**Hand-over note: benchtop dual-head hot-melt dispensing robot**

The customer is a specialist maker of small bench automation that sells through dealers. Its users lay beads and dots of hot-melt glue on housings and small assemblies, often with two glues on one part. They want a bench robot with two heated heads. Dealers set it up and repair it with hand tools. Volume is 300 a year.

**What it must do**
- Each nozzle has 300 × 300 × 100 mm of travel over the work. Both must reach a common strip at least 100 mm wide.
- Speed is 500 mm/s in the plane and 350 mm/s vertically. The path repeats within 0.1 mm.
- It carries 10 kg of fixture and work, on plates up to 180 × 160 mm. The vertical motion takes 3 kg beyond its own heads.
- Glue is at 200 °C, pushed by air at up to 0.7 MPa. Each head has its own temperature and pressure, and is hot within 20 minutes.

**What it must fit**
- 30 ml aluminium cartridges: 25.4 mm outside, 102 mm from shoulder to rim, rim 29 × 1.5 mm, male Luer outlet to ISO 80369-7.
- 220 V through an IEC 60320 C14 inlet, rated 1,000 W.
- A bench place 800 mm wide and 650 mm deep under a shelf at 750 mm. Everything that moves stays inside; only the mains plug and air hose may stick out.
- At most 50 kg, so that two people can lift it.

**Safety**
- The emergency stop shuts off the glue at once and halts the motion under control (IEC 60204-1, category 1). The heads must not sink when power fails.
- A 12 mm test finger must not reach the drives.
- Glue drips, so the guides need protection.

**The maker's shop**
It cuts, bends, welds and machines in small batches. It has no moulding or casting tools, and its deburring tumbler does not take long pieces.

---

### Loads behind the note

The table and its saddle come to about 1.9 kg, so Y moves 11.9 kg with the work. I estimate the slide with both heads and their guard at 2.9 kg and the carriage with the Z drive at 5.1 kg. With 3 kg of payload, Z lifts 5.9 kg (58 N) and X moves 11 kg. Air at 0.7 MPa on a 22.5 mm piston pushes with 0.7 × 398 = 280 N, which each head must contain.

### Which side moves

| Layout | At the brief's limits | Verdict |
|---|---|---|
| Fixed bridge, moving table | Y drives 12 kg | chosen |
| Moving bridge, fixed table | beam, columns and X drive raise 11 kg to about 19 kg, with two feet to keep square | loses |
| Arm on one column | end load droops 16 times as much as mid-load on the same beam simply held at both ends | loses |

The columns stand outside the 500 mm base, which makes the machine 560 wide. The nozzles hang 228 mm ahead of the X rails. The table therefore sits 71 mm ahead of its saddle; without that, its rear 38 mm would never pass under them.

### Fast belts, and a load that wants to fall

At 500 mm/s a 10 mm lead screw turns at 3,000 rpm, where a stepper has little torque left. A 20-tooth, 3 mm pitch pulley gives 60 mm a turn and needs 500 rpm. A full step is 0.3 mm; 32 microsteps make it 0.009 mm. No gearbox is needed. I count half the holding torque at speed, on a 9.55 mm pitch radius.

| Axis | Motor | Force at speed | Need |
|---|---|---|---|
| X | 1.2 N m | 62 N | 11 kg: 5.6 m/s², full speed in 22 mm |
| Y | 1.9 N m | 99 N | 11.9 kg: 8.3 m/s², full speed in 15 mm |
| Z | 2.1 N m | 109 N | 58 N of weight |

A belt does not hold a load, so Z has a power-off brake of 2 N m against 58 N × 9.55 mm = 0.55 N m.

Each axis runs on two 15 mm profile rails and four blocks. Even if all 11 kg hung at the nozzles, the moment would be 108 N × 0.228 m = 25 N m. Across rails 57 mm apart that is 220 N a block, and such blocks are rated in kilonewtons.

### Where the structure gives

The X beam is an H: rails and belt in front, motor and leads behind. A closed box would twist less but would shut the motor in. Under 25 N m its two 103 × 4 walls, 126 mm apart, bend in opposite directions under 200 N each. That lowers the nozzles by about 0.06 mm at mid-span. A column 30 × 105 adds under 0.03 mm, even if it takes the whole moment. With the table fully forward, its load hangs 81 mm beyond the front support and the Y bed sinks about 0.04 mm. These are steady sags: they alter the glue gap, not the repeat.

Dowels set the axes square. Where two join the same two pieces, one sits in a slot, so their spacing need not match exactly.

### Two heads on one slide

The barrels stand 180 mm apart, which leaves 300 − 180 = 120 mm that both can reach. A separate Z axis for each head would double motor, brake and rails. Instead the right head has 5 mm of slot to bring its tip level with the left.

A U-shaped yoke reaches round the lower edge of the Z cover, so the crossbar rises in front of it and the cover's sides stay closed.

### Heat in, pressure closed

Each cartridge stands in an aluminium sleeve with a 150 W heater, a thermocouple and a thermal cut-out. The right sleeve, the heavier, is about 0.38 kg. With cartridge and glue it stores some 440 J/K, so 180 K takes about 9 minutes before losses.

Apart from the narrow bands that centre them, PTFE jackets leave at least 2.6 mm of air round the sleeves. PPS brackets and stainless screws carry the sleeves and keep their heat off the crossbar. The left lid is held by two M4 thumb screws at 140 N each, the right by an M36 thread.

The jackets still get too hot to touch. A perforated guard of 1.5 mm sheet, screwed to the crossbar's ends, therefore runs round the front and sides of both barrels, and a second sheet shuts their back below the crossbar. Holes of 8 mm let air through and keep fingers out. With the longer crossbar that carries them, the two sheets add 0.3 kg to the slide.

### Pieces for 300 a year

| Pieces | Material | Process and what it asks |
|---|---|---|
| Beds, beam, columns | 6063-T6 | extruded and sawn; both rail seats milled in one set-up |
| Table, saddle, carriage, yoke, supports | 6061-T6 | milled from plate or bar, anodised |
| Heated sleeves | 6061-T6 | turned, pocket and waist in one chucking |
| Shell, panels, Y cover, guards | DC01, 1.5 mm | laser, brake, welded corners on the shell, white powder; long edges dressed by hand, not tumbled |
| Z covers, beam covers, barrel guard, rear screen | 5052-H32 | laser, bent where needed |
| Jackets, cone | PTFE | turned |
| Lids, plugs, clips, brackets | PPS-GF40 | turned or milled |
| Nozzles | brass C360 | turned from hexagon bar |
| Column caps | acetal | laser |

Motors, rails, belts, bearings, drivers, valves, controllers and drag chain are bought.

### Drips, fingers and the stop

A sheet cover lies over the Y rails, and the saddle reaches out under its skirts. Guards narrow that slit to 10.5 mm. The X arms leave the beam through 11 mm slots. The Z cover is open below, but there the bed's end block and the slide's tongue shut the belt in. The tongue's face stands 24 mm ahead of the rail seats and the cover's inside 34.5 mm, which leaves 10.5 mm between them.

The stop vents both cartridges and closes the Z brake at once. The drivers keep power for 0.2 s to ramp X and Y down. A 16 mm ramp would need 7.8 m/s²: 93 N on Y, and 86 N on X. X has 62 N at full speed and 126 N at standstill, so it would lose steps, and Y has only 99 N at full speed. Both ramps are therefore set to 30 mm, or 4.2 m/s²: 46 N on X, 50 N on Y, and 0.12 s of the 0.2 s. The controller must let ordinary moves brake no harder near the ends of travel, so that a stop there still ends short of the buffers; this limit isn't in the model yet. Both ramps have to be proved.

### Leads

Nine cables and tubes lie in one layer 39 mm wide. They climb the left column and cross a chain 50 mm wide inside. Each head's lead and air tube hang in a free loop that takes up the Z stroke.

### Building and opening it

Floor plate and electrics come first, then the Y unit, panels and table. The beam is built on the bench and bolted between the columns. Chain, Z unit, heads and barrel guard follow, and the shell goes on last. It draws off forward after six screws, with table and Y cover in place. The Y motor drops out through a hatch in the floor, and the front Z cover carries no wire. Hexagon keys undo all these screws; whether hand tools do for every repair has to be tried.

### Check against the note

| Target | Verdict |
|---|---|
| 300 × 300 × 100 mm travel | met; tips run from 1 to 101 mm above the table once levelled |
| Common strip 100 mm | met, 120 mm |
| 500 and 350 mm/s with 10 and 3 kg | to be tested; the forces suffice on paper |
| Repeat within 0.1 mm | to be tested |
| Plates 180 × 160 mm | met, table 210 × 190 |
| 200 °C in 20 min | to be tested; 9 min before losses and before the glue's core catches up, a delay to be worked out first |
| Cartridge, C14 inlet | met: 26 mm bore for 25.4, 102 mm from seat to rim, clip for the 29 × 1.5 rim, 6% Luer socket; inlet cut-out 27.5 × 47.5 |
| 1,000 W | met, about 700 W: 350 W supply at 88%, plus heaters |
| 800 × 650 × 750 mm | depth and height met: 562 with the table forward, 682 high; width about 725 over the lead loops, to be tested with the slide raised, when they bulge further |
| 50 kg | to be tested; estimate 40.6 kg |
| Own temperature and pressure | met, a controller and a regulator for each head; that the PPS lids and the seals hold 0.7 MPa at 200 °C isn't shown: creep to be worked out, then a hot pressure test |
| Guides safe from drips | met: the Y rails are covered, the others lie above the nozzles |
| Stop, no sinking | brake holds 3.6 times the load, but the drop before it bites has to be worked out from its closing time; the 30 mm ramps need 46 N of X's 62 N and 50 N of Y's 99 N; glue cut-off and both ramps to be tested |
| 12 mm finger | met: the gaps are 11 mm on X, 10.5 mm on Y and Z |

One trade-off I accept, and three points still open:
- Each nozzle misses the far 45 mm of the table's width. Only the two together cover it.
- There are no encoders, so lost steps go unnoticed until the next homing and would break the 0.1 mm repeat. Load tests must show none, or encoders be added.
- The belts pull on motor shafts without an outboard bearing, with up to 110 N. If the motors' rated side load is less, a bearing must be added.
- The air gap and the outside air resist heat about equally, so a jacket may reach some 110 °C. The guard keeps hands off its front and sides, but a hand can still get to the nozzles, in at the open top, up through the open foot, and to the barrels' backs above the crossbar. The guard still needs a warning mark, which the model lacks; the plain band above its right-hand holes has room for one. How warm the jackets and the guard get has to be measured. The top and the backs need covers, and the buyer must be asked whether gloves will do at the nozzles and the open foot; no answer is in yet.

design.py (build123d, millimetres) builds the pieces and their assembly, and ends with product, the parts list, where each made piece names the folder of its shop programs. Its other words: bodies: what moves as one, the first standing still; joins: how the copies of a body hold; joints: a tree, each at 0 in the pose drawn; stops: copies that meet at the end of a range; loops: pins that close a linkage; couples: gears, screws, belts and cables; cables: drawn only; order: each copy with the way it comes from, and how far; show: about six seconds of the product at work; carries: the load of its use; yearly: how many are made in a year; spec: the ratings, loads, sizes and flows of such a product; drives: what moves each axis; tools: tool points with their payload. Part 1 of 5:

FILE: design.py
"""Benchtop dual-head hot-melt dispensing robot: fixed bridge, moving table, 300 x 300 x 100 mm of travel."""
import math
from contextlib import contextmanager
from typing import NamedTuple

from build123d import *


RIGHT, LEFT, BACK, FRONT, UP, DOWN = (1, 0, 0), (-1, 0, 0), (0, 1, 0), (0, -1, 0), (0, 0, 1), (0, 0, -1)
SIDES = (-1, 1)
HERE = Location()

# ---------------------------------------------------------------- base
BASE_W, BASE_D, BASE_H = 500, 520, 116
FOOT_D, FOOT_H = 30, 15
SHEET = 1.5  # covers and panels; the inside bend radius is one thickness
SHELL_W = BASE_W - 1  # the shell slides between the columns
SLOPE, SLOPE_DROP = 20, 18
SLOPE_RUN = SLOPE_DROP / math.tan(math.radians(SLOPE))
CORNER_GAP, CORNER_SLIT = 0.1, 0.5  # at the shell's welded front corners
DECK_Z = FOOT_H + BASE_H
FLOOR_T = 10
FLOOR_Z = FOOT_H + FLOOR_T
PANEL_W, PANEL_H, PANEL_RECESS = 410, 70, 12
PANEL_Y = -BASE_D / 2 + PANEL_RECESS
REAR_Y = BASE_D / 2 - SHEET  # outer face of the rear panel
FLOOR_W, FLOOR_FRONT, FLOOR_REAR = SHELL_W - 2 * SHEET, PANEL_Y + SHEET, REAR_Y - SHEET
FLOOR_RELIEF, RELIEF_RUN, FLOOR_LAND = 1, 4, (-190, 236)  # beyond its lands the floor's sides stand back from the shell's welded corners and the rear panel's flanges
POST_W, POST_D, POST_H, POST_HOLE = 8, 16, 58, 53.5
FRONT_POSTS_X, REAR_POSTS_X = (-199.5, 0, 199.5), (-235, 235)
FEET = [(s * x, y) for s in SIDES for x, y in ((215, -205), (190, 225))]
DECK_SLOT_W, DECK_SLOT_FRONT, DECK_PLAY = 122, -201, 0.3  # under the Y cover
TRIM_W, TRIM_H, TRIM_X = 9, PANEL_H - SHEET, 199  # the bare strips at the panel's ends

# Instruments of the right head as (x, z); those of the left head mirror them.
GAUGE_AT, REGULATOR_AT, CONTROLLER_AT = (25.5, 50), (70, 55), (122, 50)
ROCKER_AT, PURGE_AT, PEDAL_AT = (160.5, 61.5), (161, 37), (183, 61)
GAUGE_D, REGULATOR_NECK, CONTROLLER_CUT, ROCKER_CUT = 40, 26, 45, (13, 19.2)  # IEC 61554 cut-out for a 48 mm controller
PURGE_D, PEDAL_D, BUTTON_D, STOP_D = 12, 16, 19, 16
BUTTON_FIRST, BUTTON_PITCH, BUTTON_DOWN_SLOPE, STOP_PLACE = 63, 42.5, 20, 2
# Rear panel as (x, z)
INLET_AT, FAN_AT, AIR_AT, PENDANT_AT, VENTS_AT = (205, 80), (140, 72), (80, 37), (-80, 70), (-165, 72)
FUSES_AT, FUSE_D = [(80, 98), (80, 72)], 12  # left and right head
INLET_CUT, FAN_SIZE, FAN_PITCH, AIR_D, PENDANT_CUT, PENDANT_PITCH = (27.5, 47.5), 60, 50, 16, (20, 11), 25  # IEC 60320 C14; DE-9
# On the floor plate as (x, y)
SUPPLY_AT, STRIP_AT, EARTH_AT, RELAY_AT = (165, 10), (178, 170), (220, 192), (75, 55)
DRIVERS_AT = {"x": (-190, 60), "z": (-105, 60), "y": (-20, 60)}
HEAT_RELAYS_AT, VALVES_AT = [(-216, -135), (216, -135)], [(76, -15), (76, -60)]
FILTER_AT, SPLITTER_AT, BOARD_AT = (AIR_AT[0], 190), (AIR_AT[0], 118), (-118, -58)
BOARD_W, BOARD_D, BOARD_T, BOARD_LIFT = 140, 90, 1.6, 8
BOARD_HOLES = [(a * (BOARD_W / 2 - 5), b * (BOARD_D / 2 - 5)) for a in SIDES for b in SIDES]
BOARD_PLUGS = {  # middles of the keyed sockets
    "x driver": (-50, 37), "z driver": (-32, 37), "y driver": (-14, 37), "x home": (3, 37), "z home": (18, 37), "y home": (33, 37), "pendant": (50, 37),
    "left purge": (-50, -37), "right purge": (-36, -37), "buttons": (-19, -37), "stop": (-1, -37), "left valve": (22, -37), "right valve": (36, -37), "brake": (50, -37),
    "supply": (60, 20), "relay": (60, -2), "fan": (60, -20)}

# ---------------------------------------------------------------- bridge
COLUMN_W, COLUMN_D, COLUMN_TOP, COLUMN_Y = 30, 105, 536, 187.5
COLUMN_WALL, COLUMN_SEAT_WALL, COLUMN_DUCT = 3, 6, 58
COLUMN_BOLT_Y, COLUMN_PORT_Y, CAP_T = 38, 48, 4
SEAT_T, SEAT_H, SEAT_BOLTS_Z = 20, 89, (40, 100)
HARNESS_WINDOW, HARNESS_WINDOW_Z = (50, 32), 88
BEAM_WINDOW, BEAM_LEAD_AT = (50, 22), (44, -41)  # the X leads' way, across the beam and off its rail seats
BEAM_H, BEAM_Z, BEAM_FRONT, BEAM_REAR = 130, 469.5, 25, -78  # front and rear from the rail seats
BEAM_WALL, BEAM_LIP, BEAM_BOSS, BEAM_BOLT_V = 4, 7.5, 12, 45
END_PLATE_T = 10
BEAM_L = BASE_W - 2 * END_PLATE_T
BEAM_COVER_H, BEAM_COVER_T, BEAM_COVER_SCREW_V = 93, 2, 28
ARM_T, ARM_V = 8, 52
DOWEL_D, DOWEL_L, DOWEL_LEAD = 5, 12, 0.4
DOWEL_SLOT_W, DOWEL_SLOT_PLAY = DOWEL_D + 0.03, 0.5  # a sliding fit across, and so much room each way along it
DOWEL_HOLE = DOWEL_L / 2 + 0.5
LINK_PITCH, LINK_H, LINK_W, LINK_INNER_W, LINK_BAR = 24, 18, 60, 50, 2
CHAIN_Y, CHAIN_START_X, CHAIN_END_L = 190, -189, 30
CHAIN_LOWER, CHAIN_LOOP, CHAIN_RESTING = 12, 8, 9  # links on the beam, in the loop, and those that never lift
CHAIN_UPPER = [180, 188, 190, 188]  # headings of the cambered upper run

# ---------------------------------------------------------------- the three axes
# All share one drive. In an axis's own frame x runs toward its motor, y across, and z up from the rail seats.
GAUGE, RAIL_W, RAIL_H, RAIL_PITCH = 57, 15, 10, 40  # miniature profile rail 15
BLOCK_L, BLOCK_W, BLOCK_TOP, BLOCK_HOLES, BLOCK_PITCH = 42.1, 32, 16, (20, 25), 76
BED_W, BED_BACK, WEB_TOP, RIB_IN, RIB_OUT, RAIL_SHOULDER = 92, -20, -14, 20, 38, 1.5
END_SCREW_AT = (31, -9)
PLATE_T, PLATE_L, PLATE_W = 8, 120, 90
PLATE_TOP = BLOCK_TOP + PLATE_T
MOTOR_SIZE, MOTOR_PITCH, MOTOR_PILOT, MOTOR_SHAFT, SHAFT_L = 56.4, 47.14, 38.1, 8, 21  # NEMA 23
Z_MOTOR_SIZE = 60  # NEMA 24, with the same pilot and hole pattern, tapped M4
MOTOR_SOCKET, SOCKET_DEPTH, BRAKE_D, BRAKE_L, BRAKE_SOCKET = 30, 5, 76, 32, 16  # the leads' sockets lie so far behind the flanges
TEETH, BELT_PITCH, BELT_W, BELT_Z = 20, 3, 15, 1.5  # HTD 3M, tensioned to half the running force a strand: 110 N at most on a motor's shaft
PITCH_R = TEETH * BELT_PITCH / (2 * math.pi)
BELT_LAND, BELT_BACK, TOOTH_H = PITCH_R - 0.38, PITCH_R + 0.8, 1.15
PULLEY_FACE, FLANGE_D, FLANGE_T = 16.3, 23, 1.2
BEARING_BORE, BEARING_D, BEARING_W = 6, 13, 5  # 686
IDLER_BACKSET, IDLER_BLOCK_W, IDLER_SLOT_X, IDLER_SLOT_Y, IDLER_TAIL, TENSION_Z = 42, 26, -24, 8, -34, -8
CLAMP_L, CLAMP_LOW, ANCHOR_T, JAW_T, JAW_SCREWS_Z = 22, -12.5, 9, 5, (-9, 12)
CLAMP_X, CLAMP_TEETH = 3.5, 7  # set toward the motor, so that the buffers have their stroke before it meets the idler
SENSOR_H, SENSOR_SLOT, FLAG_DIP = 12, 6.5, 4  # the belt's free strand passes over the sensor, clear of it even when it runs on a flange
FLAG_T, FLAG_X, FLAG_Y, FLAG_LOW, FLAG_BLADE, SENSOR_EARS, SENSOR_HOLE = 1, (-11, 3), -4, BED_BACK + SENSOR_H - FLAG_DIP, 8, 23, 16
BUFFER_D, BUFFER_H, OVERRUN, END_BLOCK_T = 12, 8, 1, 8
BUFFER_Z = BLOCK_TOP + PLATE_T / 2
BUFFERS, Z_BUFFERS = ([(s * y, BUFFER_Z) for s in SIDES] for y in (12, 38.5))
Z_TOP_BUFFERS = [(15 * k, BUFFER_Z) for k in (-1, 0, 1)]  # they stop the slide before its yoke meets the Z cover


def aim(point, way, x=None):
    """A place at point whose z axis looks along way."""
    return Plane(point, x_dir=x, z_dir=way).location


def way_of(place, local=UP):
    return (place * Pos(*local)).position - place.position


class Stage(NamedTuple):
    frame: Location
    travel: float
    stands: float  # where the carriage stands
    end: float  # from mid-travel to the face that carries the buffer
    motor: float
    rail: float
    size: float = MOTOR_SIZE
    seat: float = -13.5  # of the motor's flange, sunk so that the belt runs on the shaft

    @property
    def idler(self):
        return IDLER_BACKSET - self.end

    @property
    def sensor(self):
        return self.travel / 2 + FLAG_X[1] - 0.5


HEAD_X = -26  # where the X carriage stands
STOP_ROOM = PLATE_L / 2 + OVERRUN + BUFFER_H
X_SEAT_Y, Y_MIDDLE, Y_SEAT_Z, Z_SEAT_Y, Z_MIDDLE = 162, 27, 123, 23, 486
X = Stage(aim((0, X_SEAT_Y, BEAM_Z), FRONT, LEFT), 300, -HEAD_X, BEAM_L / 2, 210, 430)
Y = Stage(aim((0, Y_MIDDLE, Y_SEAT_Z), UP, BACK), 300, -56, 150 + STOP_ROOM, 190.5, 430)
Z = Stage(aim((HEAD_X, Z_SEAT_Y, Z_MIDDLE), FRONT, UP), 100, -45, 50 + STOP_ROOM, 151, 220, Z_MOTOR_SIZE, -10)
X_CARRIAGE_L = 2 * (X.end - X.travel / 2 - OVERRUN - BUFFER_H)
ARM_L = X_SEAT_Y - PLATE_TOP - (Z_SEAT_Y - BED_BACK)

# ---------------------------------------------------------------- table
Y_COVER_W, Y_COVER_L, Y_COVER_H, Y_COVER_SKIRT = 136, 464, 28, 10.5
GUARD_W, GUARD_L, GUARD_H = 19, 460, 6.7
SUPPORTS_Y, SUPPORT_W, SUPPORT_T, CRADLE_W = (-113, 167), 136, 12, 100
HATCH_Y, HATCH_WINDOW, HATCH_SIZE = Y_MIDDLE + Y.motor, 60, (86, 68)  # the Y motor drops out through the floor
SADDLE_W, CHEEK_W, CHEEK_H, CHEEK_L = 160, 10, 16, 135
TABLE_W, TABLE_D, TABLE_T = 210, 190, 10
TABLE_AHEAD = 71  # of its saddle, so that all of it passes under the nozzles
PLUG_HOLE = 25  # in the Y cover, over the idler's two screws
TABLE_Z = Y_SEAT_Z + PLATE_TOP + CHEEK_H + TABLE_T
TABLE_GRID, TABLE_HOLES, TABLE_STOPS = 25, (8, 7), [(-100, -22), (-62.5, 75)]

# ---------------------------------------------------------------- Z unit and heads
Z_COVER_W, Z_COVER_FRONT, Z_COVER_REAR, Z_COVER_BOTTOM, TOP_Z = 95, -13, 132, 335, 680
Z_COVER_CHAMFER, Z_NOTCH = 7, (65, 30)  # the yoke's sole rises into the notch, and ends 3 under its edge
Z_SEAM_Y, Z_TAB, Z_TAB_Z = 46, (12, 20), 640  # where the front cover meets the side plates
Z_PORT_Y, Z_SOCKET_Z, Z_AIR_Z, SOCKET_D, UNION_D = 70, 592, 565, 12, 10
BRACKET_T, BRACKET_FOOT, DROP_X, DROP_Z = 3, 28, -19, 576  # chain bracket and the harness's way through it
Z_BACK, DROP_WINDOW = Z_COVER_REAR + BRACKET_T, (16, 52)
TONGUE_W = 58
CROSSBAR_L, CROSSBAR_H, CROSSBAR_T, CROSSBAR_Z, CROSSBAR_SCREWS = 276, 48, 8, 285, (23, 301.5)  # its ends carry the barrel guard, clear of the right head's strap
YOKE_LEG, YOKE_SLOT, YOKE_SOLE = 8, 6, 6  # the yoke reaches round the Z cover's lower edge, so that the crossbar rises in front of the cover
YOKE_D = 2 * YOKE_LEG + YOKE_SLOT
TONGUE_Y = Z_SEAT_Y - PLATE_TOP  # its front
CROSSBAR_Y = TONGUE_Y - YOKE_D  # its back
HEAD_OFFSET, HEAD_REACH = 90, 35  # a barrel's axis from the middle, and ahead of the crossbar
HEAD_Y = CROSSBAR_Y - CROSSBAR_T - HEAD_REACH
SHIELD_D, SHIELD_Z, SHIELD_BACK = 84.5, (-85, 42, 65), 17  # barrel guard, from the crossbar's back and middle: foot, left top under the thumb screws, right top under the lid; the right lead passes behind its upper edge
VENT_D, VENT_PITCH = 8, 14
LEFT_D, LEFT_H, LEFT_Z, NECK_D, NECK_H = 62, 122, 207, 20, 10
RIGHT_D, RIGHT_H, RIGHT_Z, CONE_D, CONE_H = 63, 156, 195, 26, 14
NOZZLE_HEX, NOZZLE_HEX_H, NOZZLE_CONE_H, NOZZLE_THREAD, ORIFICE = 19, 8, 10, 10, 0.8
STEM_D, STEM_HEX, STEM_HEX_H, STEM_TIP_H = 6, 13, 6, 3  # the right nozzle carries heat down through its cone
LID_T, LID_GAP, THUMB_R, RIM_SCREWS_Z, LEFT_LEAD_Z, RIGHT_LEAD_Z, RIGHT_LEAD_TURN = 8, 1, 19, (8.5, 149.5), 38, 122, 45
JACKET_BORE, JACKET_FLOOR, SLEEVE_D, SLEEVE_BORE, SPIGOT_D = 55, 4, 49.8, 26, 14  # air lags each sleeve
WAIST_D, LEFT_FOOT_D, RIGHT_BODY_D, LAND_D, LAND_L = 30, 36, 42, 48, 10  # a sleeve is thick only where it holds the probes
CARTRIDGE_D, CARTRIDGE_BORE, CARTRIDGE_L, RIM_D, RIM_T = 25.4, 22.5, 102, 29, 1.5  # 30 ml
LUER_TAPER, LUER_TIP, LUER_L, LUER_HUB = 0.06, 3.96, 8, 4  # ISO 80369-7 male cone
LUER_MOUTH, LUER_SOCKET, LUER_IN = 4.3, 7.5, 5.2  # ISO 80369-7 female cone; the thickest outlet just beds in it as the shoulder seats
OUTLET_RING, OUTLET_CORD = 4.2, 1.4  # this O-ring seals on the outlet's root, where the glue's pressure holds it against the hub
GLAND_D, GLAND_L, GLAND_LEAD = 6.5, 2.5, 0.4  # the bore under the lead-in squeezes it by a fifth, and keeps it when the cartridge is drawn
NOZZLE_DROP = LUER_HUB + LUER_L - LUER_IN - GLAND_L  # from the cartridge's seat to the nozzle's top
PLUG_H, PLUG_NECK, PLUG_DEPTH, PLUG_PLAY = 4.5, 9, 10, 0.2  # the air fitting keeps a plug in its lid
PLUG_FLANGE, PLUG_FLANGE_T, PLUG_COLLAR = 28, 2.5, 24  # they pass between the clip's horns
CLIP_D, CLIP_LIP, CLIP_PLAY, CLIP_HORNS = 33, 1.5, 0.2, 4  # its horns reach so far past the middle
LID_THREAD, LID_THREAD_L, WELL_DEPTH = 36, 20, 4
RIGHT_FOOT, RIGHT_BASE_T, SPANNER_ROOM, LEFT_WAIST, RIGHT_WAIST = 4, 14, 20, (28, 50), (64, 76)
LEFT_NECK, RIGHT_NECK = LID_T + PLUG_PLAY, LID_T + LID_THREAD_L + PLUG_PLAY  # of the air plugs
LEFT_RIM, RIGHT_RIM = LEFT_H - LID_T - PLUG_H, RIGHT_H - LID_THREAD_L - PLUG_H
LEFT_SEAT, RIGHT_SEAT, LEFT_SLEEVE_TOP = LEFT_RIM - CARTRIDGE_L, RIGHT_RIM - CARTRIDGE_L, 100
PROBE_D, PROBE_R = 6, 18.5
PROBES = {"Heater": (50, -45), "Thermocouple": (30, 55), "Thermal cut-out": (25, -135)}  # length, and bearing from the barrel's right side
STRAP_L, STRAP_H, STRAP_Z, STRAP_T, STRAP_EAR, STRAP_GAP, STRAP_SCREW_X = 87, 15, 268.5, 3, 6, 2, 39.5
STRAP_BORE = RIGHT_D - 0.06  # squeezes the jacket
SPRINGS, SPRING_STACK = 4, 2.1
MOUNT_W, MOUNT_H, MOUNT_PITCH, MOUNT_WINDOW = 24, 28, 16, (24.6, 36)  # each sleeve is bolted to the crossbar over a bracket that passes its jacket
RIGHT_MOUNT_Z, RIGHT_SETTING = 294.5, (-3.5, 1.5)  # slots let the right tip be set level with the left
TAIL_D, TAIL_REACH, TAIL_RISE, TAIL_BEND, BOND_D, BOND_DROP = 8, 54, 57, 20, 1.5, 8
GRIP_THREAD, GRIP_H, GRIP_END = 10, 5, 24.5  # the leads' threaded ends reach in to this radius

# ---------------------------------------------------------------- screws; those of the axes and their pulleys go in with medium thread lock
PITCH = {3: 0.5, 4: 0.7, 5: 0.8, 6: 1, 8: 1.25, 10: 1.5, LID_THREAD: 2}
CLEARANCE = {3: 3.4, 4: 4.5, 5: 5.5, 6: 6.6}
COUNTERBORE = {3: 6.2, 4: 7.5, 5: 9.5}
CAP_HEAD = {3: 5.5, 4: 7, 5: 8.5, 6: 10}
KEY = {3: 2.5, 4: 3, 5: 4, 6: 5}
STANDARD = {"Cap": "ISO4762", "Stainless cap": "ISO4762", "Button": "ISO7380", "Countersunk": "ISO10642", "Set": "ISO4026"}


class Bolts(NamedTuple):
    """Like screws: each place is the middle of the face under the head, and grip is the way from there to the thread."""
    head: str
    size: int
    length: int
    grip: float
    places: list

    def on(self, frame):
        return self._replace(places=[frame * p for p in self.places])


def bolts(head, size, length, grip, way, points):
    return Bolts(head, size, length, grip, [aim(p, way) for p in points])


def flanks(head, size, length, grip, x, points, middle=0):
    """Screws that enter from both sides, at (y, z)."""
    return Bolts(head, size, length, grip, [aim((middle + s * x, y, z), (s, 0, 0)) for s in SIDES for y, z in points])


def around(r, z, turns):
    """Places on a barrel that look outward."""
    return [Rot(0, 0, a) * aim((r, 0, z), RIGHT) for a in turns]


def grid(width, depth, x=0, y=0):
    return [(x + a * width / 2, y + b * depth / 2) for a in SIDES for b in SIDES]


def on_floor(at, offsets, z=0):
    return [(at[0] + dx, at[1] + dy, FLOOR_Z + z) for dx, dy in offsets]


def on_panel(at, side):
    return aim((side * at[0], PANEL_Y, at[1]), FRONT, RIGHT)


def on_rear(at):
    return aim((at[0], REAR_Y, at[1]), BACK, LEFT)


def on_slope(k):
    return Pos(BUTTON_FIRST + k * BUTTON_PITCH, SLOPE_RUN - BASE_D / 2, DECK_Z) * Rot(SLOPE, 0, 0) * Pos(0, -BUTTON_DOWN_SLOPE, 0)


def on_z_cover(z, side):
    return aim((HEAD_X + side * Z_COVER_W / 2, Z_PORT_Y, z), (side, 0, 0), BACK)


def chain_pins(headings):
    pins = [(CHAIN_START_X, BEAM_Z + BEAM_H / 2 + LINK_H / 2)]
    for a in map(math.radians, headings):
        pins.append((pins[-1][0] + LINK_PITCH * math.cos(a), pins[-1][1] + LINK_PITCH * math.sin(a)))
    return pins


LOOP_HEADINGS = [(k + 0.5) * 180 / CHAIN_LOOP for k in range(CHAIN_LOOP)]
HEADINGS = [0] * CHAIN_LOWER + LOOP_HEADINGS + CHAIN_UPPER
PINS = chain_pins(HEADINGS)
SHELF_Z = PINS[-1][1] - LINK_H / 2

# Where the pieces stand
FLOOR = SHELL = Pos(0, 0, FOOT_H)
PANEL, REAR_PANEL = Pos(0, PANEL_Y, FOOT_H), aim((0, REAR_Y, FOOT_H), BACK, LEFT)
POSTS = [Pos(x, FLOOR_FRONT + POST_D / 2, FLOOR_Z) for x in FRONT_POSTS_X] + [Pos(x, FLOOR_REAR - POST_D / 2, FLOOR_Z) * Rot(0, 0, 180) for x in REAR_POSTS_X]
FLANKS = [Rot(0, 0, 180), HERE]  # left, right
SEATS = [Pos(s * (BASE_W - SEAT_T) / 2, COLUMN_Y, FLOOR_Z) * turn for s, turn in zip(SIDES, FLANKS)]
COLUMNS = [Pos(s * BASE_W / 2, COLUMN_Y, FOOT_H) * turn for s, turn in zip(SIDES, FLANKS)]
CAPS = [c * Pos(COLUMN_W / 2, 0, COLUMN_TOP - FOOT_H) for c in COLUMNS]
FOOT_CAPS = [c * Pos(COLUMN_W / 2, 0, 0) * Rot(180, 0, 0) for c in COLUMNS]
SUPPORTS = [Pos(0, y, FLOOR_Z) for y in SUPPORTS_Y]
END_PLATES = [X.frame * turn * Pos(X.end, 0, 0) for turn in (HERE, Rot(0, 0, 180))]
BEAM_COVER = aim((0, COLUMN_Y - COLUMN_D / 2, BEAM_Z), FRONT, RIGHT)
BEAM_BACK = aim((0, X_SEAT_Y - BEAM_REAR, BEAM_Z), BACK, LEFT)
Y_COVER = Pos(0, Y_MIDDLE, DECK_Z)
GUARDS, HATCH = [Y_COVER * Pos(0, 0, DECK_PLAY) * turn for turn in FLANKS], Pos(0, HATCH_Y, FOOT_H - SHEET)
IDLER_PLUG = Y_COVER * Pos(0, Y.idler + IDLER_SLOT_X, Y_COVER_H)
TRIMS = [Pos(s * TRIM_X, PANEL_Y, FOOT_H + TRIM_H / 2) * Rot(0, 90 - 90 * s, 0) for s in SIDES]
SADDLE, CARRIAGE, SLIDE = (s.frame * Pos(s.stands, 0, 0) for s in (Y, X, Z))
SADDLE_Y = Y_MIDDLE + Y.stands
CHEEKS = [Pos(s * (SADDLE_W - CHEEK_W) / 2, SADDLE_Y, Y_SEAT_Z + PLATE_TOP) for s in SIDES]
TABLE = Pos(0, SADDLE_Y - TABLE_AHEAD, TABLE_Z)
ARMS = [Pos(HEAD_X, X_SEAT_Y - PLATE_TOP - ARM_L / 2, BEAM_Z + s * ARM_V) for s in SIDES]
ARM_TOP = BEAM_Z + ARM_V + ARM_T / 2
Z_COVER, Z_LID = Pos(HEAD_X, Z_COVER_FRONT, Z_COVER_BOTTOM), Pos(HEAD_X, Z_COVER_FRONT, TOP_Z)
Z_SIDES = [Pos(HEAD_X + s * (Z_COVER_W - SHEET) / 2, 0, Z_COVER_BOTTOM) for s in SIDES]
CHAIN_BRACKET, DROP = Pos(HEAD_X, Z_BACK, ARM_TOP), aim((HEAD_X + DROP_X, Z_BACK, DROP_Z), BACK, RIGHT)
CROSSBAR, YOKE = Pos(HEAD_X, CROSSBAR_Y, CROSSBAR_Z), Pos(HEAD_X, TONGUE_Y - YOKE_D / 2, CROSSBAR_Z)
LEFT_HEAD, RIGHT_HEAD = Pos(HEAD_X - HEAD_OFFSET, HEAD_Y, LEFT_Z), Pos(HEAD_X + HEAD_OFFSET, HEAD_Y, RIGHT_Z)
LEFT_BRACKET, RIGHT_BRACKET = Pos(HEAD_X - HEAD_OFFSET, HEAD_Y, CROSSBAR_Z), Pos(HEAD_X + HEAD_OFFSET, HEAD_Y, RIGHT_MOUNT_Z)
STRAP = Pos(HEAD_X + HEAD_OFFSET, HEAD_Y, STRAP_Z)

# Dowels set the axes square and bring the table back to its place; each stands half in either piece
BED_DOWEL_X = -15
FLOOR_DOWELS = [seat * Pos(0, s * 42, 0) for seat in SEATS for s in SIDES] + [support * Pos(s * 20, 0, 0) for support in SUPPORTS for s in SIDES]
Y_BED_DOWELS = [Pos(BED_DOWEL_X, y, Y_SEAT_Z + BED_BACK) for y in SUPPORTS_Y]
BEAM_DOWELS = [plate * aim((0, s * 35, -16), RIGHT) for plate in END_PLATES for s in SIDES]
ARM_DOWELS, Z_BED_DOWELS = ([arm * aim((BED_DOWEL_X, y, 0), FRONT) for arm in ARMS] for y in (ARM_L / 2, -ARM_L / 2))
CHEEK_DOWELS, TABLE_DOWELS = ([cheek * Pos(0, -18, z) for cheek in CHEEKS] for z in (0, CHEEK_H))

# Screws of the base and the bridge
EDGE_Z = FOOT_H + FLOOR_T / 2
SEAT_BOLTS = bolts("Cap", 6, 25, FLOOR_T, DOWN, [(s * (BASE_W - SEAT_T) / 2, COLUMN_Y + dy, FOOT_H) for s in SIDES for dy in (-24, 0, 24)])
SUPPORT_BOLTS = bolts("Cap", 6, 25, FLOOR_T, DOWN, [(s * 45, y, FOOT_H) for s in SIDES for y in SUPPORTS_Y])
POST_SCREWS = bolts("Button", 4, 20, FLOOR_T, DOWN, [(p * Pos(0, POST_D / 2 - POST_W / 2, -FLOOR_T)).position for p in POSTS])
PANEL_SCREWS, TRIM_SCREWS = (bolts("Button", 3, 8, grip, FRONT, [(x, FLOOR_FRONT - grip, z) for x in posts for z in (EDGE_Z, FLOOR_Z + POST_HOLE)])
                             for grip, posts in ((SHEET, FRONT_POSTS_X[1:2]), (2 * SHEET, FRONT_POSTS_X[::2])))
REAR_SCREWS = bolts("Button", 3, 8, SHEET, BACK, [(x, REAR_Y, EDGE_Z) for x in (-210, -70, 70, 210)] + [(x, REAR_Y, FLOOR_Z + POST_HOLE) for x in REAR_POSTS_X])
SHELL_SCREWS = flanks("Button", 4, 10, SHEET, SHELL_W / 2, [(y, EDGE_Z) for y in (-180, -35, 110)])
GUARD_SCREWS = bolts("Button", 4, 10, SHEET, UP, [(s * (CRADLE_W / 2 + 5), y, DECK_Z + DECK_PLAY + SHEET) for s in SIDES for y in SUPPORTS_Y])
HATCH_SCREWS = bolts("Button", 3, 8, SHEET, DOWN, [(x, y, 0) for x, y in grid(HATCH_SIZE[0] - 12, 40)]).on(HATCH)
COLUMN_SEAT_X = BASE_W / 2 + COLUMN_SEAT_WALL
FOOT_BOLTS = flanks("Cap", 6, 25, COLUMN_SEAT_WALL, COLUMN_SEAT_X, [(COLUMN_Y + s * COLUMN_BOLT_Y, z) for s in SIDES for z in SEAT_BOLTS_Z])
HEAD_BOLTS = flanks("Cap", 6, 16, COLUMN_SEAT_WALL, COLUMN_SEAT_X, grid(2 * COLUMN_BOLT_Y, 2 * BEAM_BOLT_V, COLUMN_Y, BEAM_Z))
COLUMN_DOWELS = [aim((s * BASE_W / 2, COLUMN_Y + b * COLUMN_BOLT_Y, z), (s, 0, 0)) for z in (sum(SEAT_BOLTS_Z) / 2, BEAM_Z) for s in SIDES for b in SIDES]
CAP_SCREWS = Bolts("Countersunk", 3, 12, CAP_T, [c * Pos(0, s * COLUMN_PORT_Y, CAP_T) for c in CAPS + FOOT_CAPS for s in SIDES])
BOSS_AT = (BEAM_H / 2 - BEAM_BOSS / 2 - 0.5, BEAM_REAR + BEAM_BOSS / 2 + 0.5)
END_PLATE_BOLTS = flanks("Cap", 5, 16, 4.5, X.end + 4.5, [(s * v, w) for s in SIDES for v, w in (END_SCREW_AT, BOSS_AT)]).on(X.frame)
BEAM_COVER_SCREWS = bolts("Button", 3, 8, BEAM_COVER_T, UP, [(x, y, BEAM_COVER_T) for x, y in grid(BEAM_L + END_PLATE_T, 2 * BEAM_COVER_SCREW_V)]).on(BEAM_COVER)
BEAM_BACK_SCREWS = bolts("Button", 3, 8, SHEET, UP, [(x, s * BOSS_AT[0], SHEET) for x in (-200, 0, 200) for s in SIDES]).on(BEAM_BACK)
CHAIN_ENDS = [Pos(PINS[0][0], CHAIN_Y, PINS[0][1]), Pos(PINS[-1][0], CHAIN_Y, PINS[-1][1])]
CHAIN_HOLES_X, CHAIN_FOOT_T = (-25, -15), 2.5
CHAIN_SCREWS = [bolts("Countersunk", 3, 6, CHAIN_FOOT_T, UP, [(x, 0, CHAIN_FOOT_T - LINK_H / 2) for x in CHAIN_HOLES_X]).on(end) for end in CHAIN_ENDS]

# Screws of the electrics
SUPPLY_SCREWS = bolts("Countersunk", 4, 12, FLOOR_T - 1, DOWN, on_floor(SUPPLY_AT, grid(50, 150), 1 - FLOOR_T))
DRIVER_SCREWS = bolts("Button", 4, 10, 3, UP, [p for at in DRIVERS_AT.values() for p in on_floor(at, [(0, -55), (0, 55)], 3)])
HEAT_RELAY_SCREWS = bolts("Button", 4, 10, 3, UP, [p for at in HEAT_RELAYS_AT for p in on_floor(at, [(0, -23.8), (0, 23.8)], 3)])
RELAY_SCREWS = bolts("Button", 4, 10, 3, UP, on_floor(RELAY_AT, [(0, -30), (0, 30)], 3))
STRIP_SCREWS = bolts("Button", 3, 8, 3, UP, on_floor(STRIP_AT, [(-43, 0), (43, 0)], 3))
AIR_SCREWS = bolts("Button", 3, 8, 3, UP, [p for at in (FILTER_AT, SPLITTER_AT, *VALVES_AT) for p in on_floor(at, [(-16, 0), (16, 0)], 3)])
EARTH_SCREW = bolts("Button", 4, 10, 0.8, UP, on_floor(EARTH_AT, [(0, 0)], 0.8))
BOARD_SCREWS = bolts("Button", 3, 6, BOARD_T, UP, on_floor(BOARD_AT, BOARD_HOLES, BOARD_LIFT + BOARD_T))
FAN_SCREWS = bolts("Button", 4, 10, SHEET, UP, [(x, y, 0) for x, y in grid(FAN_PITCH, FAN_PITCH)]).on(on_rear(FAN_AT))
PENDANT_SCREWS = bolts("Button", 3, 6, SHEET, UP, [(s * PENDANT_PITCH / 2, 0, 0) for s in SIDES]).on(on_rear(PENDANT_AT))

# Screws of an axis, in its own frame or its carriage's
BLOCKS = grid(BLOCK_PITCH, GAUGE)
SUNK = 3.3
BLOCK_SCREWS = bolts("Cap", 3, 8, PLATE_T - SUNK, UP, [(x, y, PLATE_TOP - SUNK) for at in BLOCKS for x, y in grid(*BLOCK_HOLES, *at)])
ANCHOR_SCREWS = bolts("Cap", 3, 12, PLATE_T - SUNK, UP, [(CLAMP_X + s * 7, BELT_BACK + ANCHOR_T / 2, PLATE_TOP - SUNK) for s in SIDES])
JAW_SCREWS = bolts("Cap", 3, 12, BELT_BACK + ANCHOR_T - SUNK - BELT_LAND, BACK, [(CLAMP_X, BELT_BACK + ANCHOR_T - SUNK, z) for z in JAW_SCREWS_Z])
FLAG_SCREWS = bolts("Button", 3, 6, FLAG_T, DOWN, [(sum(FLAG_X) / 2 + s * 3.5, FLAG_Y - 8, BLOCK_TOP - FLAG_T) for s in SIDES])
IDLER_TOP, WASHER_T = -1, 0.8
IDLER_SCREWS = bolts("Cap", 4, 20, IDLER_TOP - WEB_TOP + WASHER_T, UP, [(IDLER_SLOT_X, s * IDLER_SLOT_Y, IDLER_TOP + WASHER_T) for s in SIDES])


def rail_holes(stage):
    count = int((stage.rail - 12) // RAIL_PITCH) + 1
    return [(k - (count - 1) / 2) * RAIL_PITCH for k in range(count)]


def rail_screws(stage):
    return bolts("Cap", 3, 12, RAIL_H - 4.5, UP, [(x, s * GAUGE / 2, RAIL_H - 4.5) for s in SIDES for x in rail_holes(stage)])


def motor_screws(stage):
    """From behind into the bed; on Z, where the brake is in the way, from the front into the motor."""
    if stage is Z:
        return bolts("Cap", 4, 16, -stage.seat, UP, [(x, y, 0) for x, y in grid(MOTOR_PITCH, MOTOR_PITCH, stage.motor)])
    return bolts("Cap", 4, 12, 5, DOWN, [(x, y, stage.seat - 5) for x, y in grid(MOTOR_PITCH, MOTOR_PITCH, stage.motor)])


def sensor_screws(stage):
    return bolts("Button", 3, 8, 3, DOWN, [(stage.sensor, FLAG_Y + s * SENSOR_EARS / 2, BED_BACK - 3) for s in SIDES])


def tension_screw(stage):
    return bolts("Cap", 4, 20, 3.5 + IDLER_BACKSET + IDLER_TAIL, LEFT, [(-stage.end - 3.5, 0, TENSION_Z)])


def end_screws(stage):
    return flanks("Cap", 4, 12, 3.5, stage.end + 3.5, [(s * END_SCREW_AT[0], END_SCREW_AT[1]) for s in SIDES])


def bed_screws(stations):
    """They lie under the rails, in the ribs."""
    return bolts("Cap", 4, 25, -BED_BACK - 5, UP, [(x, s * GAUGE / 2, -5) for x in stations for s in SIDES])


Y_BED_SCREWS = bed_screws([y - Y_MIDDLE for y in SUPPORTS_Y])
Z_BED_SCREWS = bed_screws([BEAM_Z + s * ARM_V - Z_MIDDLE for s in SIDES])
Z_END_SCREWS = end_screws(Z)._replace(places=end_screws(Z).places[:2])
Z_STOP_H, Z_STOP_LEG, Z_STOP_LEG_AT = PLATE_TOP + 2, 8, 33.5
Z_STOP_SCREWS = bolts("Cap", 4, 35, Z_STOP_H, UP, [(Z.end + END_BLOCK_T / 2 + 1, s * Z_STOP_LEG_AT, Z_STOP_H) for s in SIDES])
Y_COVER_SCREWS = bolts("Button", 3, 8, SHEET, UP, [(x, y, Y_COVER_H) for x, y in grid(70, 2 * Y.end + END_BLOCK_T)]).on(Y_COVER)
TABLE_SUNK = 7
TABLE_BOLTS = bolts("Cap", 5, 25, TABLE_T + CHEEK_H - TABLE_SUNK, UP, [(x, y, TABLE_Z - TABLE_SUNK) for x, y in grid(SADDLE_W - CHEEK_W, 68, 0, CHEEK_DOWELS[0].position.Y)])
WORK_STOPS = bolts("Cap", 4, 8, 0, UP, [(x, y, 0) for x, y in TABLE_STOPS]).on(TABLE)
ARM_SCREWS = bolts("Cap", 4, 20, PLATE_T, DOWN, [(x, s * ARM_V, BLOCK_TOP) for x in (-32, 0, 32) for s in SIDES]).on(CARRIAGE)
BRACKET_SCREWS = bolts("Button", 4, 10, BRACKET_T, UP, [(s * 38, -20, BRACKET_T) for s in SIDES]).on(CHAIN_BRACKET)
WEB_Y = Z_SEAT_Y - (BED_BACK + WEB_TOP) / 2
Z_COVER_SCREWS = flanks("Button", 3, 8, SHEET, Z_COVER_W / 2, [(WEB_Y, 385), (WEB_Y, 590)], HEAD_X)
Z_SIDE_SCREWS = flanks("Button", 3, 8, SHEET, Z_COVER_W / 2, [(WEB_Y, Z_TAB_Z)] + [(105, BEAM_Z + s * ARM_V) for s in SIDES], HEAD_X)
Z_LID_SCREWS = bolts("Button", 3, 8, SHEET, UP, [(HEAD_X + s * END_SCREW_AT[0], Z_SEAT_Y - END_SCREW_AT[1], TOP_Z) for s in SIDES])

# Screws of the heads
BAR_GRIP = 4  # under the sunk heads in crossbar and tongue
CROSSBAR_BOLTS, YOKE_BOLTS = (  # the yoke is alike at front and back
    bolts("Cap", 4, 12, BAR_GRIP, (0, way, 0), [(s * CROSSBAR_SCREWS[0], way * (YOKE_D / 2 + BAR_GRIP), CROSSBAR_SCREWS[1] - CROSSBAR_Z) for s in SIDES]).on(YOKE) for way in SIDES)
CROSSBAR_DOWELS, YOKE_DOWELS = ([YOKE * aim((s * 18, way * YOKE_D / 2, -8), (0, way, 0)) for s in SIDES] for way in SIDES)
YOKE_DOWEL_HOLE = DOWEL_L - YOKE_LEG + 0.5  # these dowels fill the yoke's legs
LEFT_HEAD_SCREWS, RIGHT_HEAD_SCREWS = (  # stainless, so that little heat gets to the crossbar
    bolts("Stainless cap", 4, length, washer + CROSSBAR_T + HEAD_REACH - d / 2, BACK, [(0, HEAD_REACH + CROSSBAR_T + washer, s * MOUNT_PITCH / 2) for s in SIDES]).on(bracket)
    for length, washer, d, bracket in ((25, 0, SLEEVE_D, LEFT_BRACKET), (30, WASHER_T, RIGHT_BODY_D, RIGHT_BRACKET)))
HEAD_SADDLE_SCREWS = bolts("Cap", 4, 16, CROSSBAR_T, BACK, [(HEAD_X + HEAD_OFFSET + s * 23, CROSSBAR_Y, STRAP_Z + 1) for s in SIDES])
BARREL_GUARD_SCREWS = flanks("Button", 3, 8, SHEET, CROSSBAR_L / 2 + SHEET, [(CROSSBAR_Y - CROSSBAR_T / 2, CROSSBAR_Z + z) for z in (-4, 16)], HEAD_X)
SCREEN_SCREWS = bolts("Button", 3, 8, SHEET, BACK, [(s * (CROSSBAR_L / 2 - 8), SHEET, -17) for s in SIDES]).on(CROSSBAR)
STRAP_SCREWS = bolts("Cap", 4, 16, SPRING_STACK + STRAP_EAR + STRAP_GAP, FRONT, [(s * STRAP_SCREW_X, -STRAP_GAP / 2 - STRAP_EAR - SPRING_STACK, 0) for s in SIDES]).on(STRAP)
THUMB_SCREWS = bolts("Thumb", 4, 30, LEFT_H - LEFT_SLEEVE_TOP, UP, [(s * THUMB_R, 0, LEFT_H) for s in SIDES])
QUARTERS = (0, 90, 180, 270)
CONE_SCREWS = Bolts("Button", 3, 20, (RIGHT_D - WAIST_D) / 2, around(RIGHT_D / 2, RIM_SCREWS_Z[0], QUARTERS))  # they pin jacket and cone to the sleeve's foot
SLEEVE_SCREWS = Bolts("Button", 3, 12, (RIGHT_D - LAND_D) / 2, around(RIGHT_D / 2, RIM_SCREWS_Z[1], QUARTERS))
LID_LOCK = Bolts("Button", 3, 10, 10 - LID_T, [Rot(0, 0, -25) * Pos(21, 0, RIGHT_H + 10)])  # its tip jams on the sleeve


def probe_screws(z):
    return Bolts("Set", 3, 3, 0, around(PROBE_R + PROBE_D / 2 + 3, z, [turn for _, turn in PROBES.values()]))


LEFT_PROBE_SCREWS, RIGHT_PROBE_SCREWS = probe_screws(LEFT_WAIST[1] + 12), probe_screws(RIGHT_WAIST[0] - 12)


# ---------------------------------------------------------------- features; each works on the part that is being built
CUT = Mode.SUBTRACT
FROM_TOP, FROM_FOOT = (Align.CENTER, Align.CENTER, Align.MAX), (Align.CENTER, Align.CENTER, Align.MIN)


def block(width, depth, z0, z1, at=((0, 0),), mode=Mode.ADD):
    with Locations(*[(x, y, z0) for x, y in at]):
        Box(width, depth, z1 - z0, align=FROM_FOOT, mode=mode)


def disc(d, z0, z1, at=((0, 0),), mode=Mode.ADD):
    with Locations(*[(x, y, z0) for x, y in at]):
        Cylinder(d / 2, z1 - z0, align=FROM_FOOT, mode=mode)


def hexagon(flats, z0, z1, mode=Mode.ADD):
    corners = [Vector(flats / math.sqrt(3), 0, z0).rotate(Axis.Z, 60 * k) for k in range(6)]
    extrude(Face(Wire.make_polygon(corners)), z1 - z0, dir=UP, mode=mode)


def outline(points):
    """A face from corners (x, y) or (x, y, radius)."""
    face = Face(Wire.make_polygon([p[:2] for p in points]))
    for x, y, radius in (p for p in points if len(p) == 3):
        face = face.fillet_2d(radius, [face.vertices().sort_by_distance((x, y, 0))[0]])
    return face


def rounded(width, depth, radius, x=0, y=0):
    return outline([(x + a * width / 2, y + b * depth / 2, radius) for a, b in ((-1, -1), (1, -1), (1, 1), (-1, 1))])


def mirrored(half):
    """The corners of a right half, followed by those of the left."""
    return half + [(-p[0], *p[1:]) for p in half[::-1]]


def bent(points, t):
    """The section of a sheet with inside bend radius t: points follow one face, the metal lies to their left."""
    ways = [(Vector(b) - Vector(a)).normalized() for a, b in zip(points, points[1:])]
    near, far = [], []
    for p, a, b in zip(points, ways[:1] + ways, ways + ways[-1:]):
        q = Vector(p) + Vector(-a.Y - b.Y, a.X + b.X) * (t / (1 + a.dot(b)))
        turn = a.cross(b).Z
        radii = [(), ()] if abs(turn) < 1e-6 else [(2 * t,), (t,)] if turn > 0 else [(t,), (2 * t,)]
        near.append((*p, *radii[0]))
        far.append((q.X, q.Y, *radii[1]))
    return outline(near + far[::-1])


def prism(face, plane, start, end, mode=Mode.ADD):
    """Extrudes a face that is drawn on plane, from start to end along the plane's normal."""
    extrude(plane.offset(start) * face, end - start, dir=plane.z_dir, mode=mode)


def turned(profile, mode=Mode.ADD):
    """Revolves corners (radius, z) about z."""
    revolve(Plane.XZ * outline(profile), Axis.Z, mode=mode)


def bore(places, d, depth, piece=HERE, above=0.0):
    """Holes that go down from places; piece is where the part itself stands among them."""
    with Locations(*[piece.inverse() * p * Pos(0, 0, above) for p in places]):
        Cylinder(d / 2, depth + above, align=FROM_TOP, mode=CUT)


def countersink(places, d, hole, piece=HERE):
    with Locations(*[piece.inverse() * p for p in places]):
        Cone(hole / 2, d / 2, (d - hole) / 2, align=FROM_TOP, mode=CUT)


def through(screws, piece=HERE, sunk=0.0):
    """Clearance holes; sunk is the depth of their counterbores."""
    bore(screws.places, CLEARANCE[screws.size], screws.grip + 2, piece)
    if screws.head == "Countersunk":
        countersink([p * Pos(0, 0, sunk) for p in screws.places], 2.24 * screws.size + 2 * sunk, CLEARANCE[screws.size], piece)
    elif sunk:
        bore(screws.places, COUNTERBORE[screws.size], 0, piece, sunk)


def tapped(screws, piece=HERE, wall=0.0):
    """Tapped holes, right through a wall of that thickness, or blind with the tap drill's run-out."""
    mouths, pitch = [p * Pos(0, 0, -screws.grip) for p in screws.places], PITCH[screws.size]
    depth = wall or math.ceil(2 * (screws.length - screws.grip + 1.5 * pitch)) / 2
    bore(mouths, screws.size, depth, piece, 0.5)
    if not wall:
        bore(mouths, screws.size - pitch, depth + 2 * pitch, piece)


def dowelled(places, depth, piece=HERE):
    """Reamed H7, with a lead-in."""
    bore(places, DOWEL_D, depth, piece)
    countersink(places, DOWEL_D + 2 * DOWEL_LEAD, DOWEL_D, piece)


def pin_slots(pins, piece):
    """Where two pins join the same two pieces, the second sits in a slot that points at the first: it clocks them, and leaves the pins' distance free."""
    pins = [piece.inverse() * p for p in pins]
    return [aim(second.position, way_of(second), first.position - second.position) for first, second in zip(pins[::2], pins[1::2])]


def hole_and_slot(pins, depth, piece):
    """A reamed hole and a milled slot for each pair of pins, both with a lead-in."""
    dowelled(pins[::2], depth, piece)
    with BuildSketch() as slot:
        SlotCenterToCenter(2 * DOWEL_SLOT_PLAY, DOWEL_SLOT_W)
    for at in pin_slots(pins, piece):
        prism(slot.face(), Plane(at), -depth, 0, CUT)
        extrude(at * Pos(0, 0, -DOWEL_LEAD) * slot.face(), DOWEL_LEAD, taper=-45, mode=CUT)


def flipped(places):
    return [p * Rot(180, 0, 0) for p in places]


def window(places, size, radius, piece=HERE, depth=SHEET):
    for p in places:
        prism(rounded(*size, radius), Plane(piece.inverse() * p), -depth, 0, CUT)


# ================================================================ made pieces: base
def make_floor_plate():
    recess, nose = PANEL_W / 2 + SHEET + 0.5, SHEET + 0.5 - BASE_D / 2
    land, corner, (front, rear) = FLOOR_W / 2, FLOOR_W / 2 - FLOOR_RELIEF, FLOOR_LAND
    side = [(corner, nose, 2), (corner, front - RELIEF_RUN), (land, front), (land, rear), (corner, rear + RELIEF_RUN), (corner, FLOOR_REAR, 2)]
    with BuildPart() as plate:
        prism(outline(mirrored([(recess, FLOOR_FRONT), (recess, nose, 2), *side])), Plane.XY, 0, FLOOR_T)
        prism(rounded(HATCH_WINDOW, HATCH_WINDOW, 4, 0, HATCH_Y), Plane.XY, 0, FLOOR_T, CUT)
        for screws in (SEAT_BOLTS, SUPPORT_BOLTS, POST_SCREWS):
            through(screws, FLOOR)
        through(SUPPLY_SCREWS, FLOOR, 1)
        for screws in (DRIVER_SCREWS, HEAT_RELAY_SCREWS, RELAY_SCREWS, STRIP_SCREWS, AIR_SCREWS, EARTH_SCREW, HATCH_SCREWS):
            tapped(screws, FLOOR, FLOOR_T)
        disc(3, 0, FLOOR_T, [(BOARD_AT[0] + x, BOARD_AT[1] + y) for x, y in BOARD_HOLES], CUT)  # M3, standoffs
        disc(8, 0, FLOOR_T, FEET, CUT)  # M8
        for screws in (SHELL_SCREWS, PANEL_SCREWS, TRIM_SCREWS, REAR_SCREWS):
            tapped(screws, FLOOR)
        dowelled(FLOOR_DOWELS, DOWEL_HOLE, FLOOR)
    return plate.part


def make_motor_hatch():
    with BuildPart() as hatch:
        prism(rounded(*HATCH_SIZE, 4), Plane.XY, 0, SHEET)
        window([Pos(9 * k, 0, SHEET) for k in range(-2, 3)], (3, 40), 1.2)  # air for the motor
        through(HATCH_SCREWS, HATCH)
    return hatch.part


def make_column_seat():
    with BuildPart() as seat:
        block(SEAT_T, COLUMN_D, 0, SEAT_H)
        prism(rounded(*HARNESS_WINDOW, 8, 0, HARNESS_WINDOW_Z - FLOOR_Z), Plane.YZ, -SEAT_T, SEAT_T, CUT)
        tapped(FOOT_BOLTS, SEATS[1], SEAT_T)
        dowelled(COLUMN_DOWELS, DOWEL_HOLE, SEATS[1])
        hole_and_slot(flipped(FLOOR_DOWELS), DOWEL_HOLE, SEATS[1])
        tapped(SEAT_BOLTS, SEATS[1])
    return seat.part


def make_y_support():  # cradles the Y bed; the deck slides in on its ledges, under the guards
    ledge, top, cradle, horn = DECK_Z - SHEET - FLOOR_Z, DECK_Z + DECK_PLAY - FLOOR_Z, Y_SEAT_Z + BED_BACK - FLOOR_Z, DECK_SLOT_W / 2 - 1
    half = [(SUPPORT_W / 2, 0), (SUPPORT_W / 2, ledge), (horn, ledge), (horn, top), (CRADLE_W / 2, top), (CRADLE_W / 2, cradle, 3.5)]
    with BuildPart() as support:
        prism(outline(mirrored(half)), Plane.XZ, -SUPPORT_T / 2, SUPPORT_T / 2)
        prism(rounded(70, 40, 8, 0, 38), Plane.XZ, -SUPPORT_T, SUPPORT_T, CUT)
        for screws in (SUPPORT_BOLTS, Y_BED_SCREWS.on(Y.frame), GUARD_SCREWS):
            tapped(screws, SUPPORTS[0])
        dowelled(Y_BED_DOWELS, DOWEL_HOLE, SUPPORTS[0])
        hole_and_slot(flipped(FLOOR_DOWELS), DOWEL_HOLE, SUPPORTS[0])
    return support.part


def make_panel_post():
    with BuildPart() as post:
        block(POST_W, POST_D, 0, POST_H)
        tapped(POST_SCREWS, POSTS[1])
        bore([aim((0, -POST_D / 2, POST_HOLE), FRONT)], 3, POST_D)  # M3
    return post.part

def make_base_shell():
    """Front and sloping strip lap over the flanks' edges. Both corners are TIG welded and ground flush before the coat; the beads are left out"""
    t, front, half, slope = SHEET, -BASE_D / 2, SHELL_W / 2, math.radians(SLOPE)
    crest, brow = (front + SLOPE_RUN, BASE_H), (front, BASE_H - SLOPE_DROP)
    deck_front = crest[0] + 2 * t * math.tan(slope / 2) + CORNER_SLIT
    under, drop, nose = t / math.cos(slope) + CORNER_GAP, 2 * t + 0.3, t + CORNER_GAP  # the flanks end just under the sloping strip and behind the front
    with BuildPart() as shell:
        prism(bent([(deck_front, BASE_H), crest, brow, (front, 0)], t), Plane.YZ, -half, half)
        block(2 * t, CORNER_SLIT, BASE_H - t, BASE_H, [(s * (half - t), deck_front - CORNER_SLIT / 2) for s in SIDES], CUT)  # bend reliefs
        prism(bent([(half, 0), (half, BASE_H), (-half, BASE_H), (-half, 0)], t), Plane.XZ, front, -deck_front)
        flank = outline([(deck_front, 0), (deck_front, BASE_H - drop), (crest[0] - (drop - under) / math.tan(slope), BASE_H - drop),
                         (front + nose, brow[1] - under + nose * math.tan(slope), t), (front + nose, 0)])
        for x in (-half, half - t):
            prism(flank, Plane.YZ, x, x + t)
        block(PANEL_W, 4 * t, 0, PANEL_H, [(0, front)], CUT)
        prism(rounded(DECK_SLOT_W, BASE_D, 3, 0, DECK_SLOT_FRONT + BASE_D / 2), Plane.XY, BASE_H - t, BASE_H, CUT)
        block(BASE_W, BASE_D, 0, FLOOR_T + SEAT_H + 0.5, [(0, COLUMN_Y - COLUMN_D / 2 - 0.5 + BASE_D / 2)], CUT)  # open to the rear: the shell draws off forward between the columns
        bore([on_slope(k) for k in range(4) if k != STOP_PLACE], BUTTON_D + 0.2, t, SHELL)
        bore([on_slope(STOP_PLACE)], STOP_D + 0.2, t, SHELL)
        through(SHELL_SCREWS, SHELL)
    return shell.part


def make_instrument_panel():
    """Its three flanges reach forward and line the recess."""
    t, half, lip = SHEET, PANEL_W / 2 + SHEET, SHEET + 0.2 - PANEL_RECESS
    with BuildPart() as panel:
        prism(bent([(half, lip), (half, t), (-half, t), (-half, lip)], t), Plane.XY, 0, PANEL_H - t)
        prism(bent([(t, 0), (t, PANEL_H + t), (lip, PANEL_H + t)], t), Plane.YZ, 2 * t - half, half - 2 * t)
        for at, d in ((GAUGE_AT, GAUGE_D + 0.6), (REGULATOR_AT, REGULATOR_NECK + 0.4), (PURGE_AT, PURGE_D + 0.2), (PEDAL_AT, PEDAL_D + 0.2)):
            bore([on_panel(at, s) for s in SIDES], d, t, PANEL)
        window([on_panel(CONTROLLER_AT, s) for s in SIDES], (CONTROLLER_CUT, CONTROLLER_CUT), 0.5, PANEL)
        window([on_panel(ROCKER_AT, s) for s in SIDES], ROCKER_CUT, 0.5, PANEL)
        through(PANEL_SCREWS, PANEL)
        through(TRIM_SCREWS, PANEL)
    return panel.part


def make_panel_trim():
    with BuildPart() as trim:
        prism(rounded(TRIM_W, TRIM_H, 0.5), Plane.XZ, 0, SHEET)
        through(TRIM_SCREWS, TRIMS[1])
    return trim.part


def make_rear_panel():
    """Its two flanges close the corners behind the columns."""
    half, lip, top = SHELL_W / 2, COLUMN_Y + COLUMN_D / 2 + 0.5 - REAR_Y, BASE_H - SHEET - 0.3
    with BuildPart() as panel:
        prism(bent([(half, lip), (half, 0), (-half, 0), (-half, lip)], SHEET), Plane.XZ, -FLOOR_T - SEAT_H, 0)
        prism(outline(mirrored([(half - 2 * SHEET, 0), (half - 2 * SHEET, top, 2)])), Plane.XY, -SHEET, 0)
        window([on_rear(INLET_AT)], INLET_CUT, 1, REAR_PANEL)
        window([on_rear(PENDANT_AT)], (PENDANT_CUT[0] - 1.4, PENDANT_CUT[1]), 2, REAR_PANEL)
        bore([on_rear(AIR_AT)], AIR_D + 0.4, SHEET, REAR_PANEL)
        bore([on_rear(at) for at in FUSES_AT], FUSE_D + 0.2, SHEET, REAR_PANEL)
        for k in range(-3, 4):  # fan grille
            window([on_rear(FAN_AT) * Pos(7.5 * k, 0)], (4.5, 2 * round(math.sqrt(28 ** 2 - (7.5 * k) ** 2))), 2, REAR_PANEL)
        window([on_rear(VENTS_AT) * Pos(9 * k, 0) for k in range(-4, 5)], (4.5, 60), 2, REAR_PANEL)
        for screws in (REAR_SCREWS, FAN_SCREWS, PENDANT_SCREWS):
            through(screws, REAR_PANEL)
    return panel.part


def make_motion_board():
    with BuildPart() as board:
        block(BOARD_W, BOARD_D, 0, BOARD_T)
        disc(3.2, 0, BOARD_T, BOARD_HOLES, CUT)
    return board.part


# ================================================================ made pieces: what the three axes share
def ribs():
    """The corners of the right-hand rib, from the web outside it to the web inside."""
    return [(RIB_OUT, WEB_TOP, 1), (RIB_OUT, RAIL_SHOULDER), (RIB_IN, RAIL_SHOULDER), (RIB_IN, WEB_TOP, 0.5)]


def bed_section():
    """The extrusion of the Y and Z beds."""
    return outline(mirrored([(BED_W / 2, BED_BACK), (BED_W / 2, WEB_TOP), *ribs()]))


def beam_section():
    """An H: rails and belt lie in the front channel, motor and leads in the rear one."""
    outer, inner = BEAM_H / 2, BEAM_H / 2 - BEAM_WALL
    return outline(mirrored([
        (inner, BED_BACK, 2), (inner, BEAM_REAR + BEAM_BOSS, 1), (outer - BEAM_BOSS, BEAM_REAR + BEAM_BOSS, 1), (outer - BEAM_BOSS, BEAM_REAR), (outer, BEAM_REAR, 1),
        (outer, BEAM_FRONT, 1), (outer - BEAM_LIP, BEAM_FRONT), (outer - BEAM_LIP, BEAM_FRONT - BEAM_WALL), (inner, BEAM_FRONT - BEAM_WALL, 1), (inner, WEB_TOP, 2), *ribs()]))


def motor_pocket(stage, lead_in=0.0):
    """It locates the motor's square flange; on X and Y it runs out of the end."""
    size, run = stage.size + 0.2 + 2 * lead_in, 0 if stage is Z else 12
    return rounded(size + run, size, 4.5 + lead_in, stage.motor + run / 2)


def drive_seats(stage):
    """Rail seats with a shoulder outside, the motor's pocket, and the holes of idler, sensor and belt clamp."""
    block(4 * stage.end + 200, GAUGE + RAIL_W, 0, RAIL_SHOULDER, mode=CUT)
    tapped(rail_screws(stage))
    prism(motor_pocket(stage), Plane.XY, BED_BACK, stage.seat, CUT)
    extrude(Plane.XY.offset(BED_BACK) * motor_pocket(stage, 0.4), 0.4, taper=45, mode=CUT)
    (through if stage is Z else tapped)(motor_screws(stage))
    disc(SENSOR_HOLE, BED_BACK, WEB_TOP, [(stage.sensor, FLAG_Y)], CUT)
    tapped(sensor_screws(stage), wall=WEB_TOP - BED_BACK)
    tapped(IDLER_SCREWS.on(Pos(stage.idler, 0, 0)), wall=WEB_TOP - BED_BACK)
    bore([aim((stage.stands + CLAMP_X, RIB_OUT, JAW_SCREWS_Z[0]), BACK)], 6.5, RIB_OUT - RIB_IN + 1)  # the key's way to the clamp


def carriage_holes():
    through(BLOCK_SCREWS, sunk=SUNK)
    through(ANCHOR_SCREWS, sunk=SUNK)
    tapped(FLAG_SCREWS, wall=PLATE_T)


def end_holes(stage, piece, thick, buffers):
    """The tension screw's counterbore and the buffers' M4 holes in an end block, whose inner face is x = 0."""
    through(tension_screw(stage).on(Rot(0, 0, 180)), piece, thick)
    bore([aim((thick, y, z), RIGHT) for y, z in buffers], 4, thick)


def make_idler_block():
    """Slides on the web; the idler turns about z."""
    boss = BELT_Z - BEARING_W
    with BuildPart() as slider:
        prism(rounded(8 - IDLER_TAIL, IDLER_BLOCK_W, 2, (8 + IDLER_TAIL) / 2), Plane.XY, WEB_TOP, IDLER_TOP)
        block(28, IDLER_BLOCK_W, boss - 5, IDLER_TOP, mode=CUT)
        disc(9, boss - 5, boss)
        disc(5, WEB_TOP, boss, mode=CUT)  # M5
        with BuildSketch(Plane.XY.offset(WEB_TOP)):
            with Locations(*[(IDLER_SLOT_X, s * IDLER_SLOT_Y) for s in SIDES]):
                SlotCenterToCenter(7, CLEARANCE[4])
        extrude(amount=IDLER_TOP - WEB_TOP, mode=CUT)
        tapped(tension_screw(Y)._replace(length=24), Pos(Y.idler, 0, 0))
    return slider.part


def make_belt_anchor():
    with BuildPart() as anchor:
        block(CLAMP_L, ANCHOR_T, CLAMP_LOW - 0.5, BLOCK_TOP, [(CLAMP_X, BELT_BACK + ANCHOR_T / 2)])
        through(JAW_SCREWS, sunk=SUNK)
        tapped(ANCHOR_SCREWS)
    return anchor.part
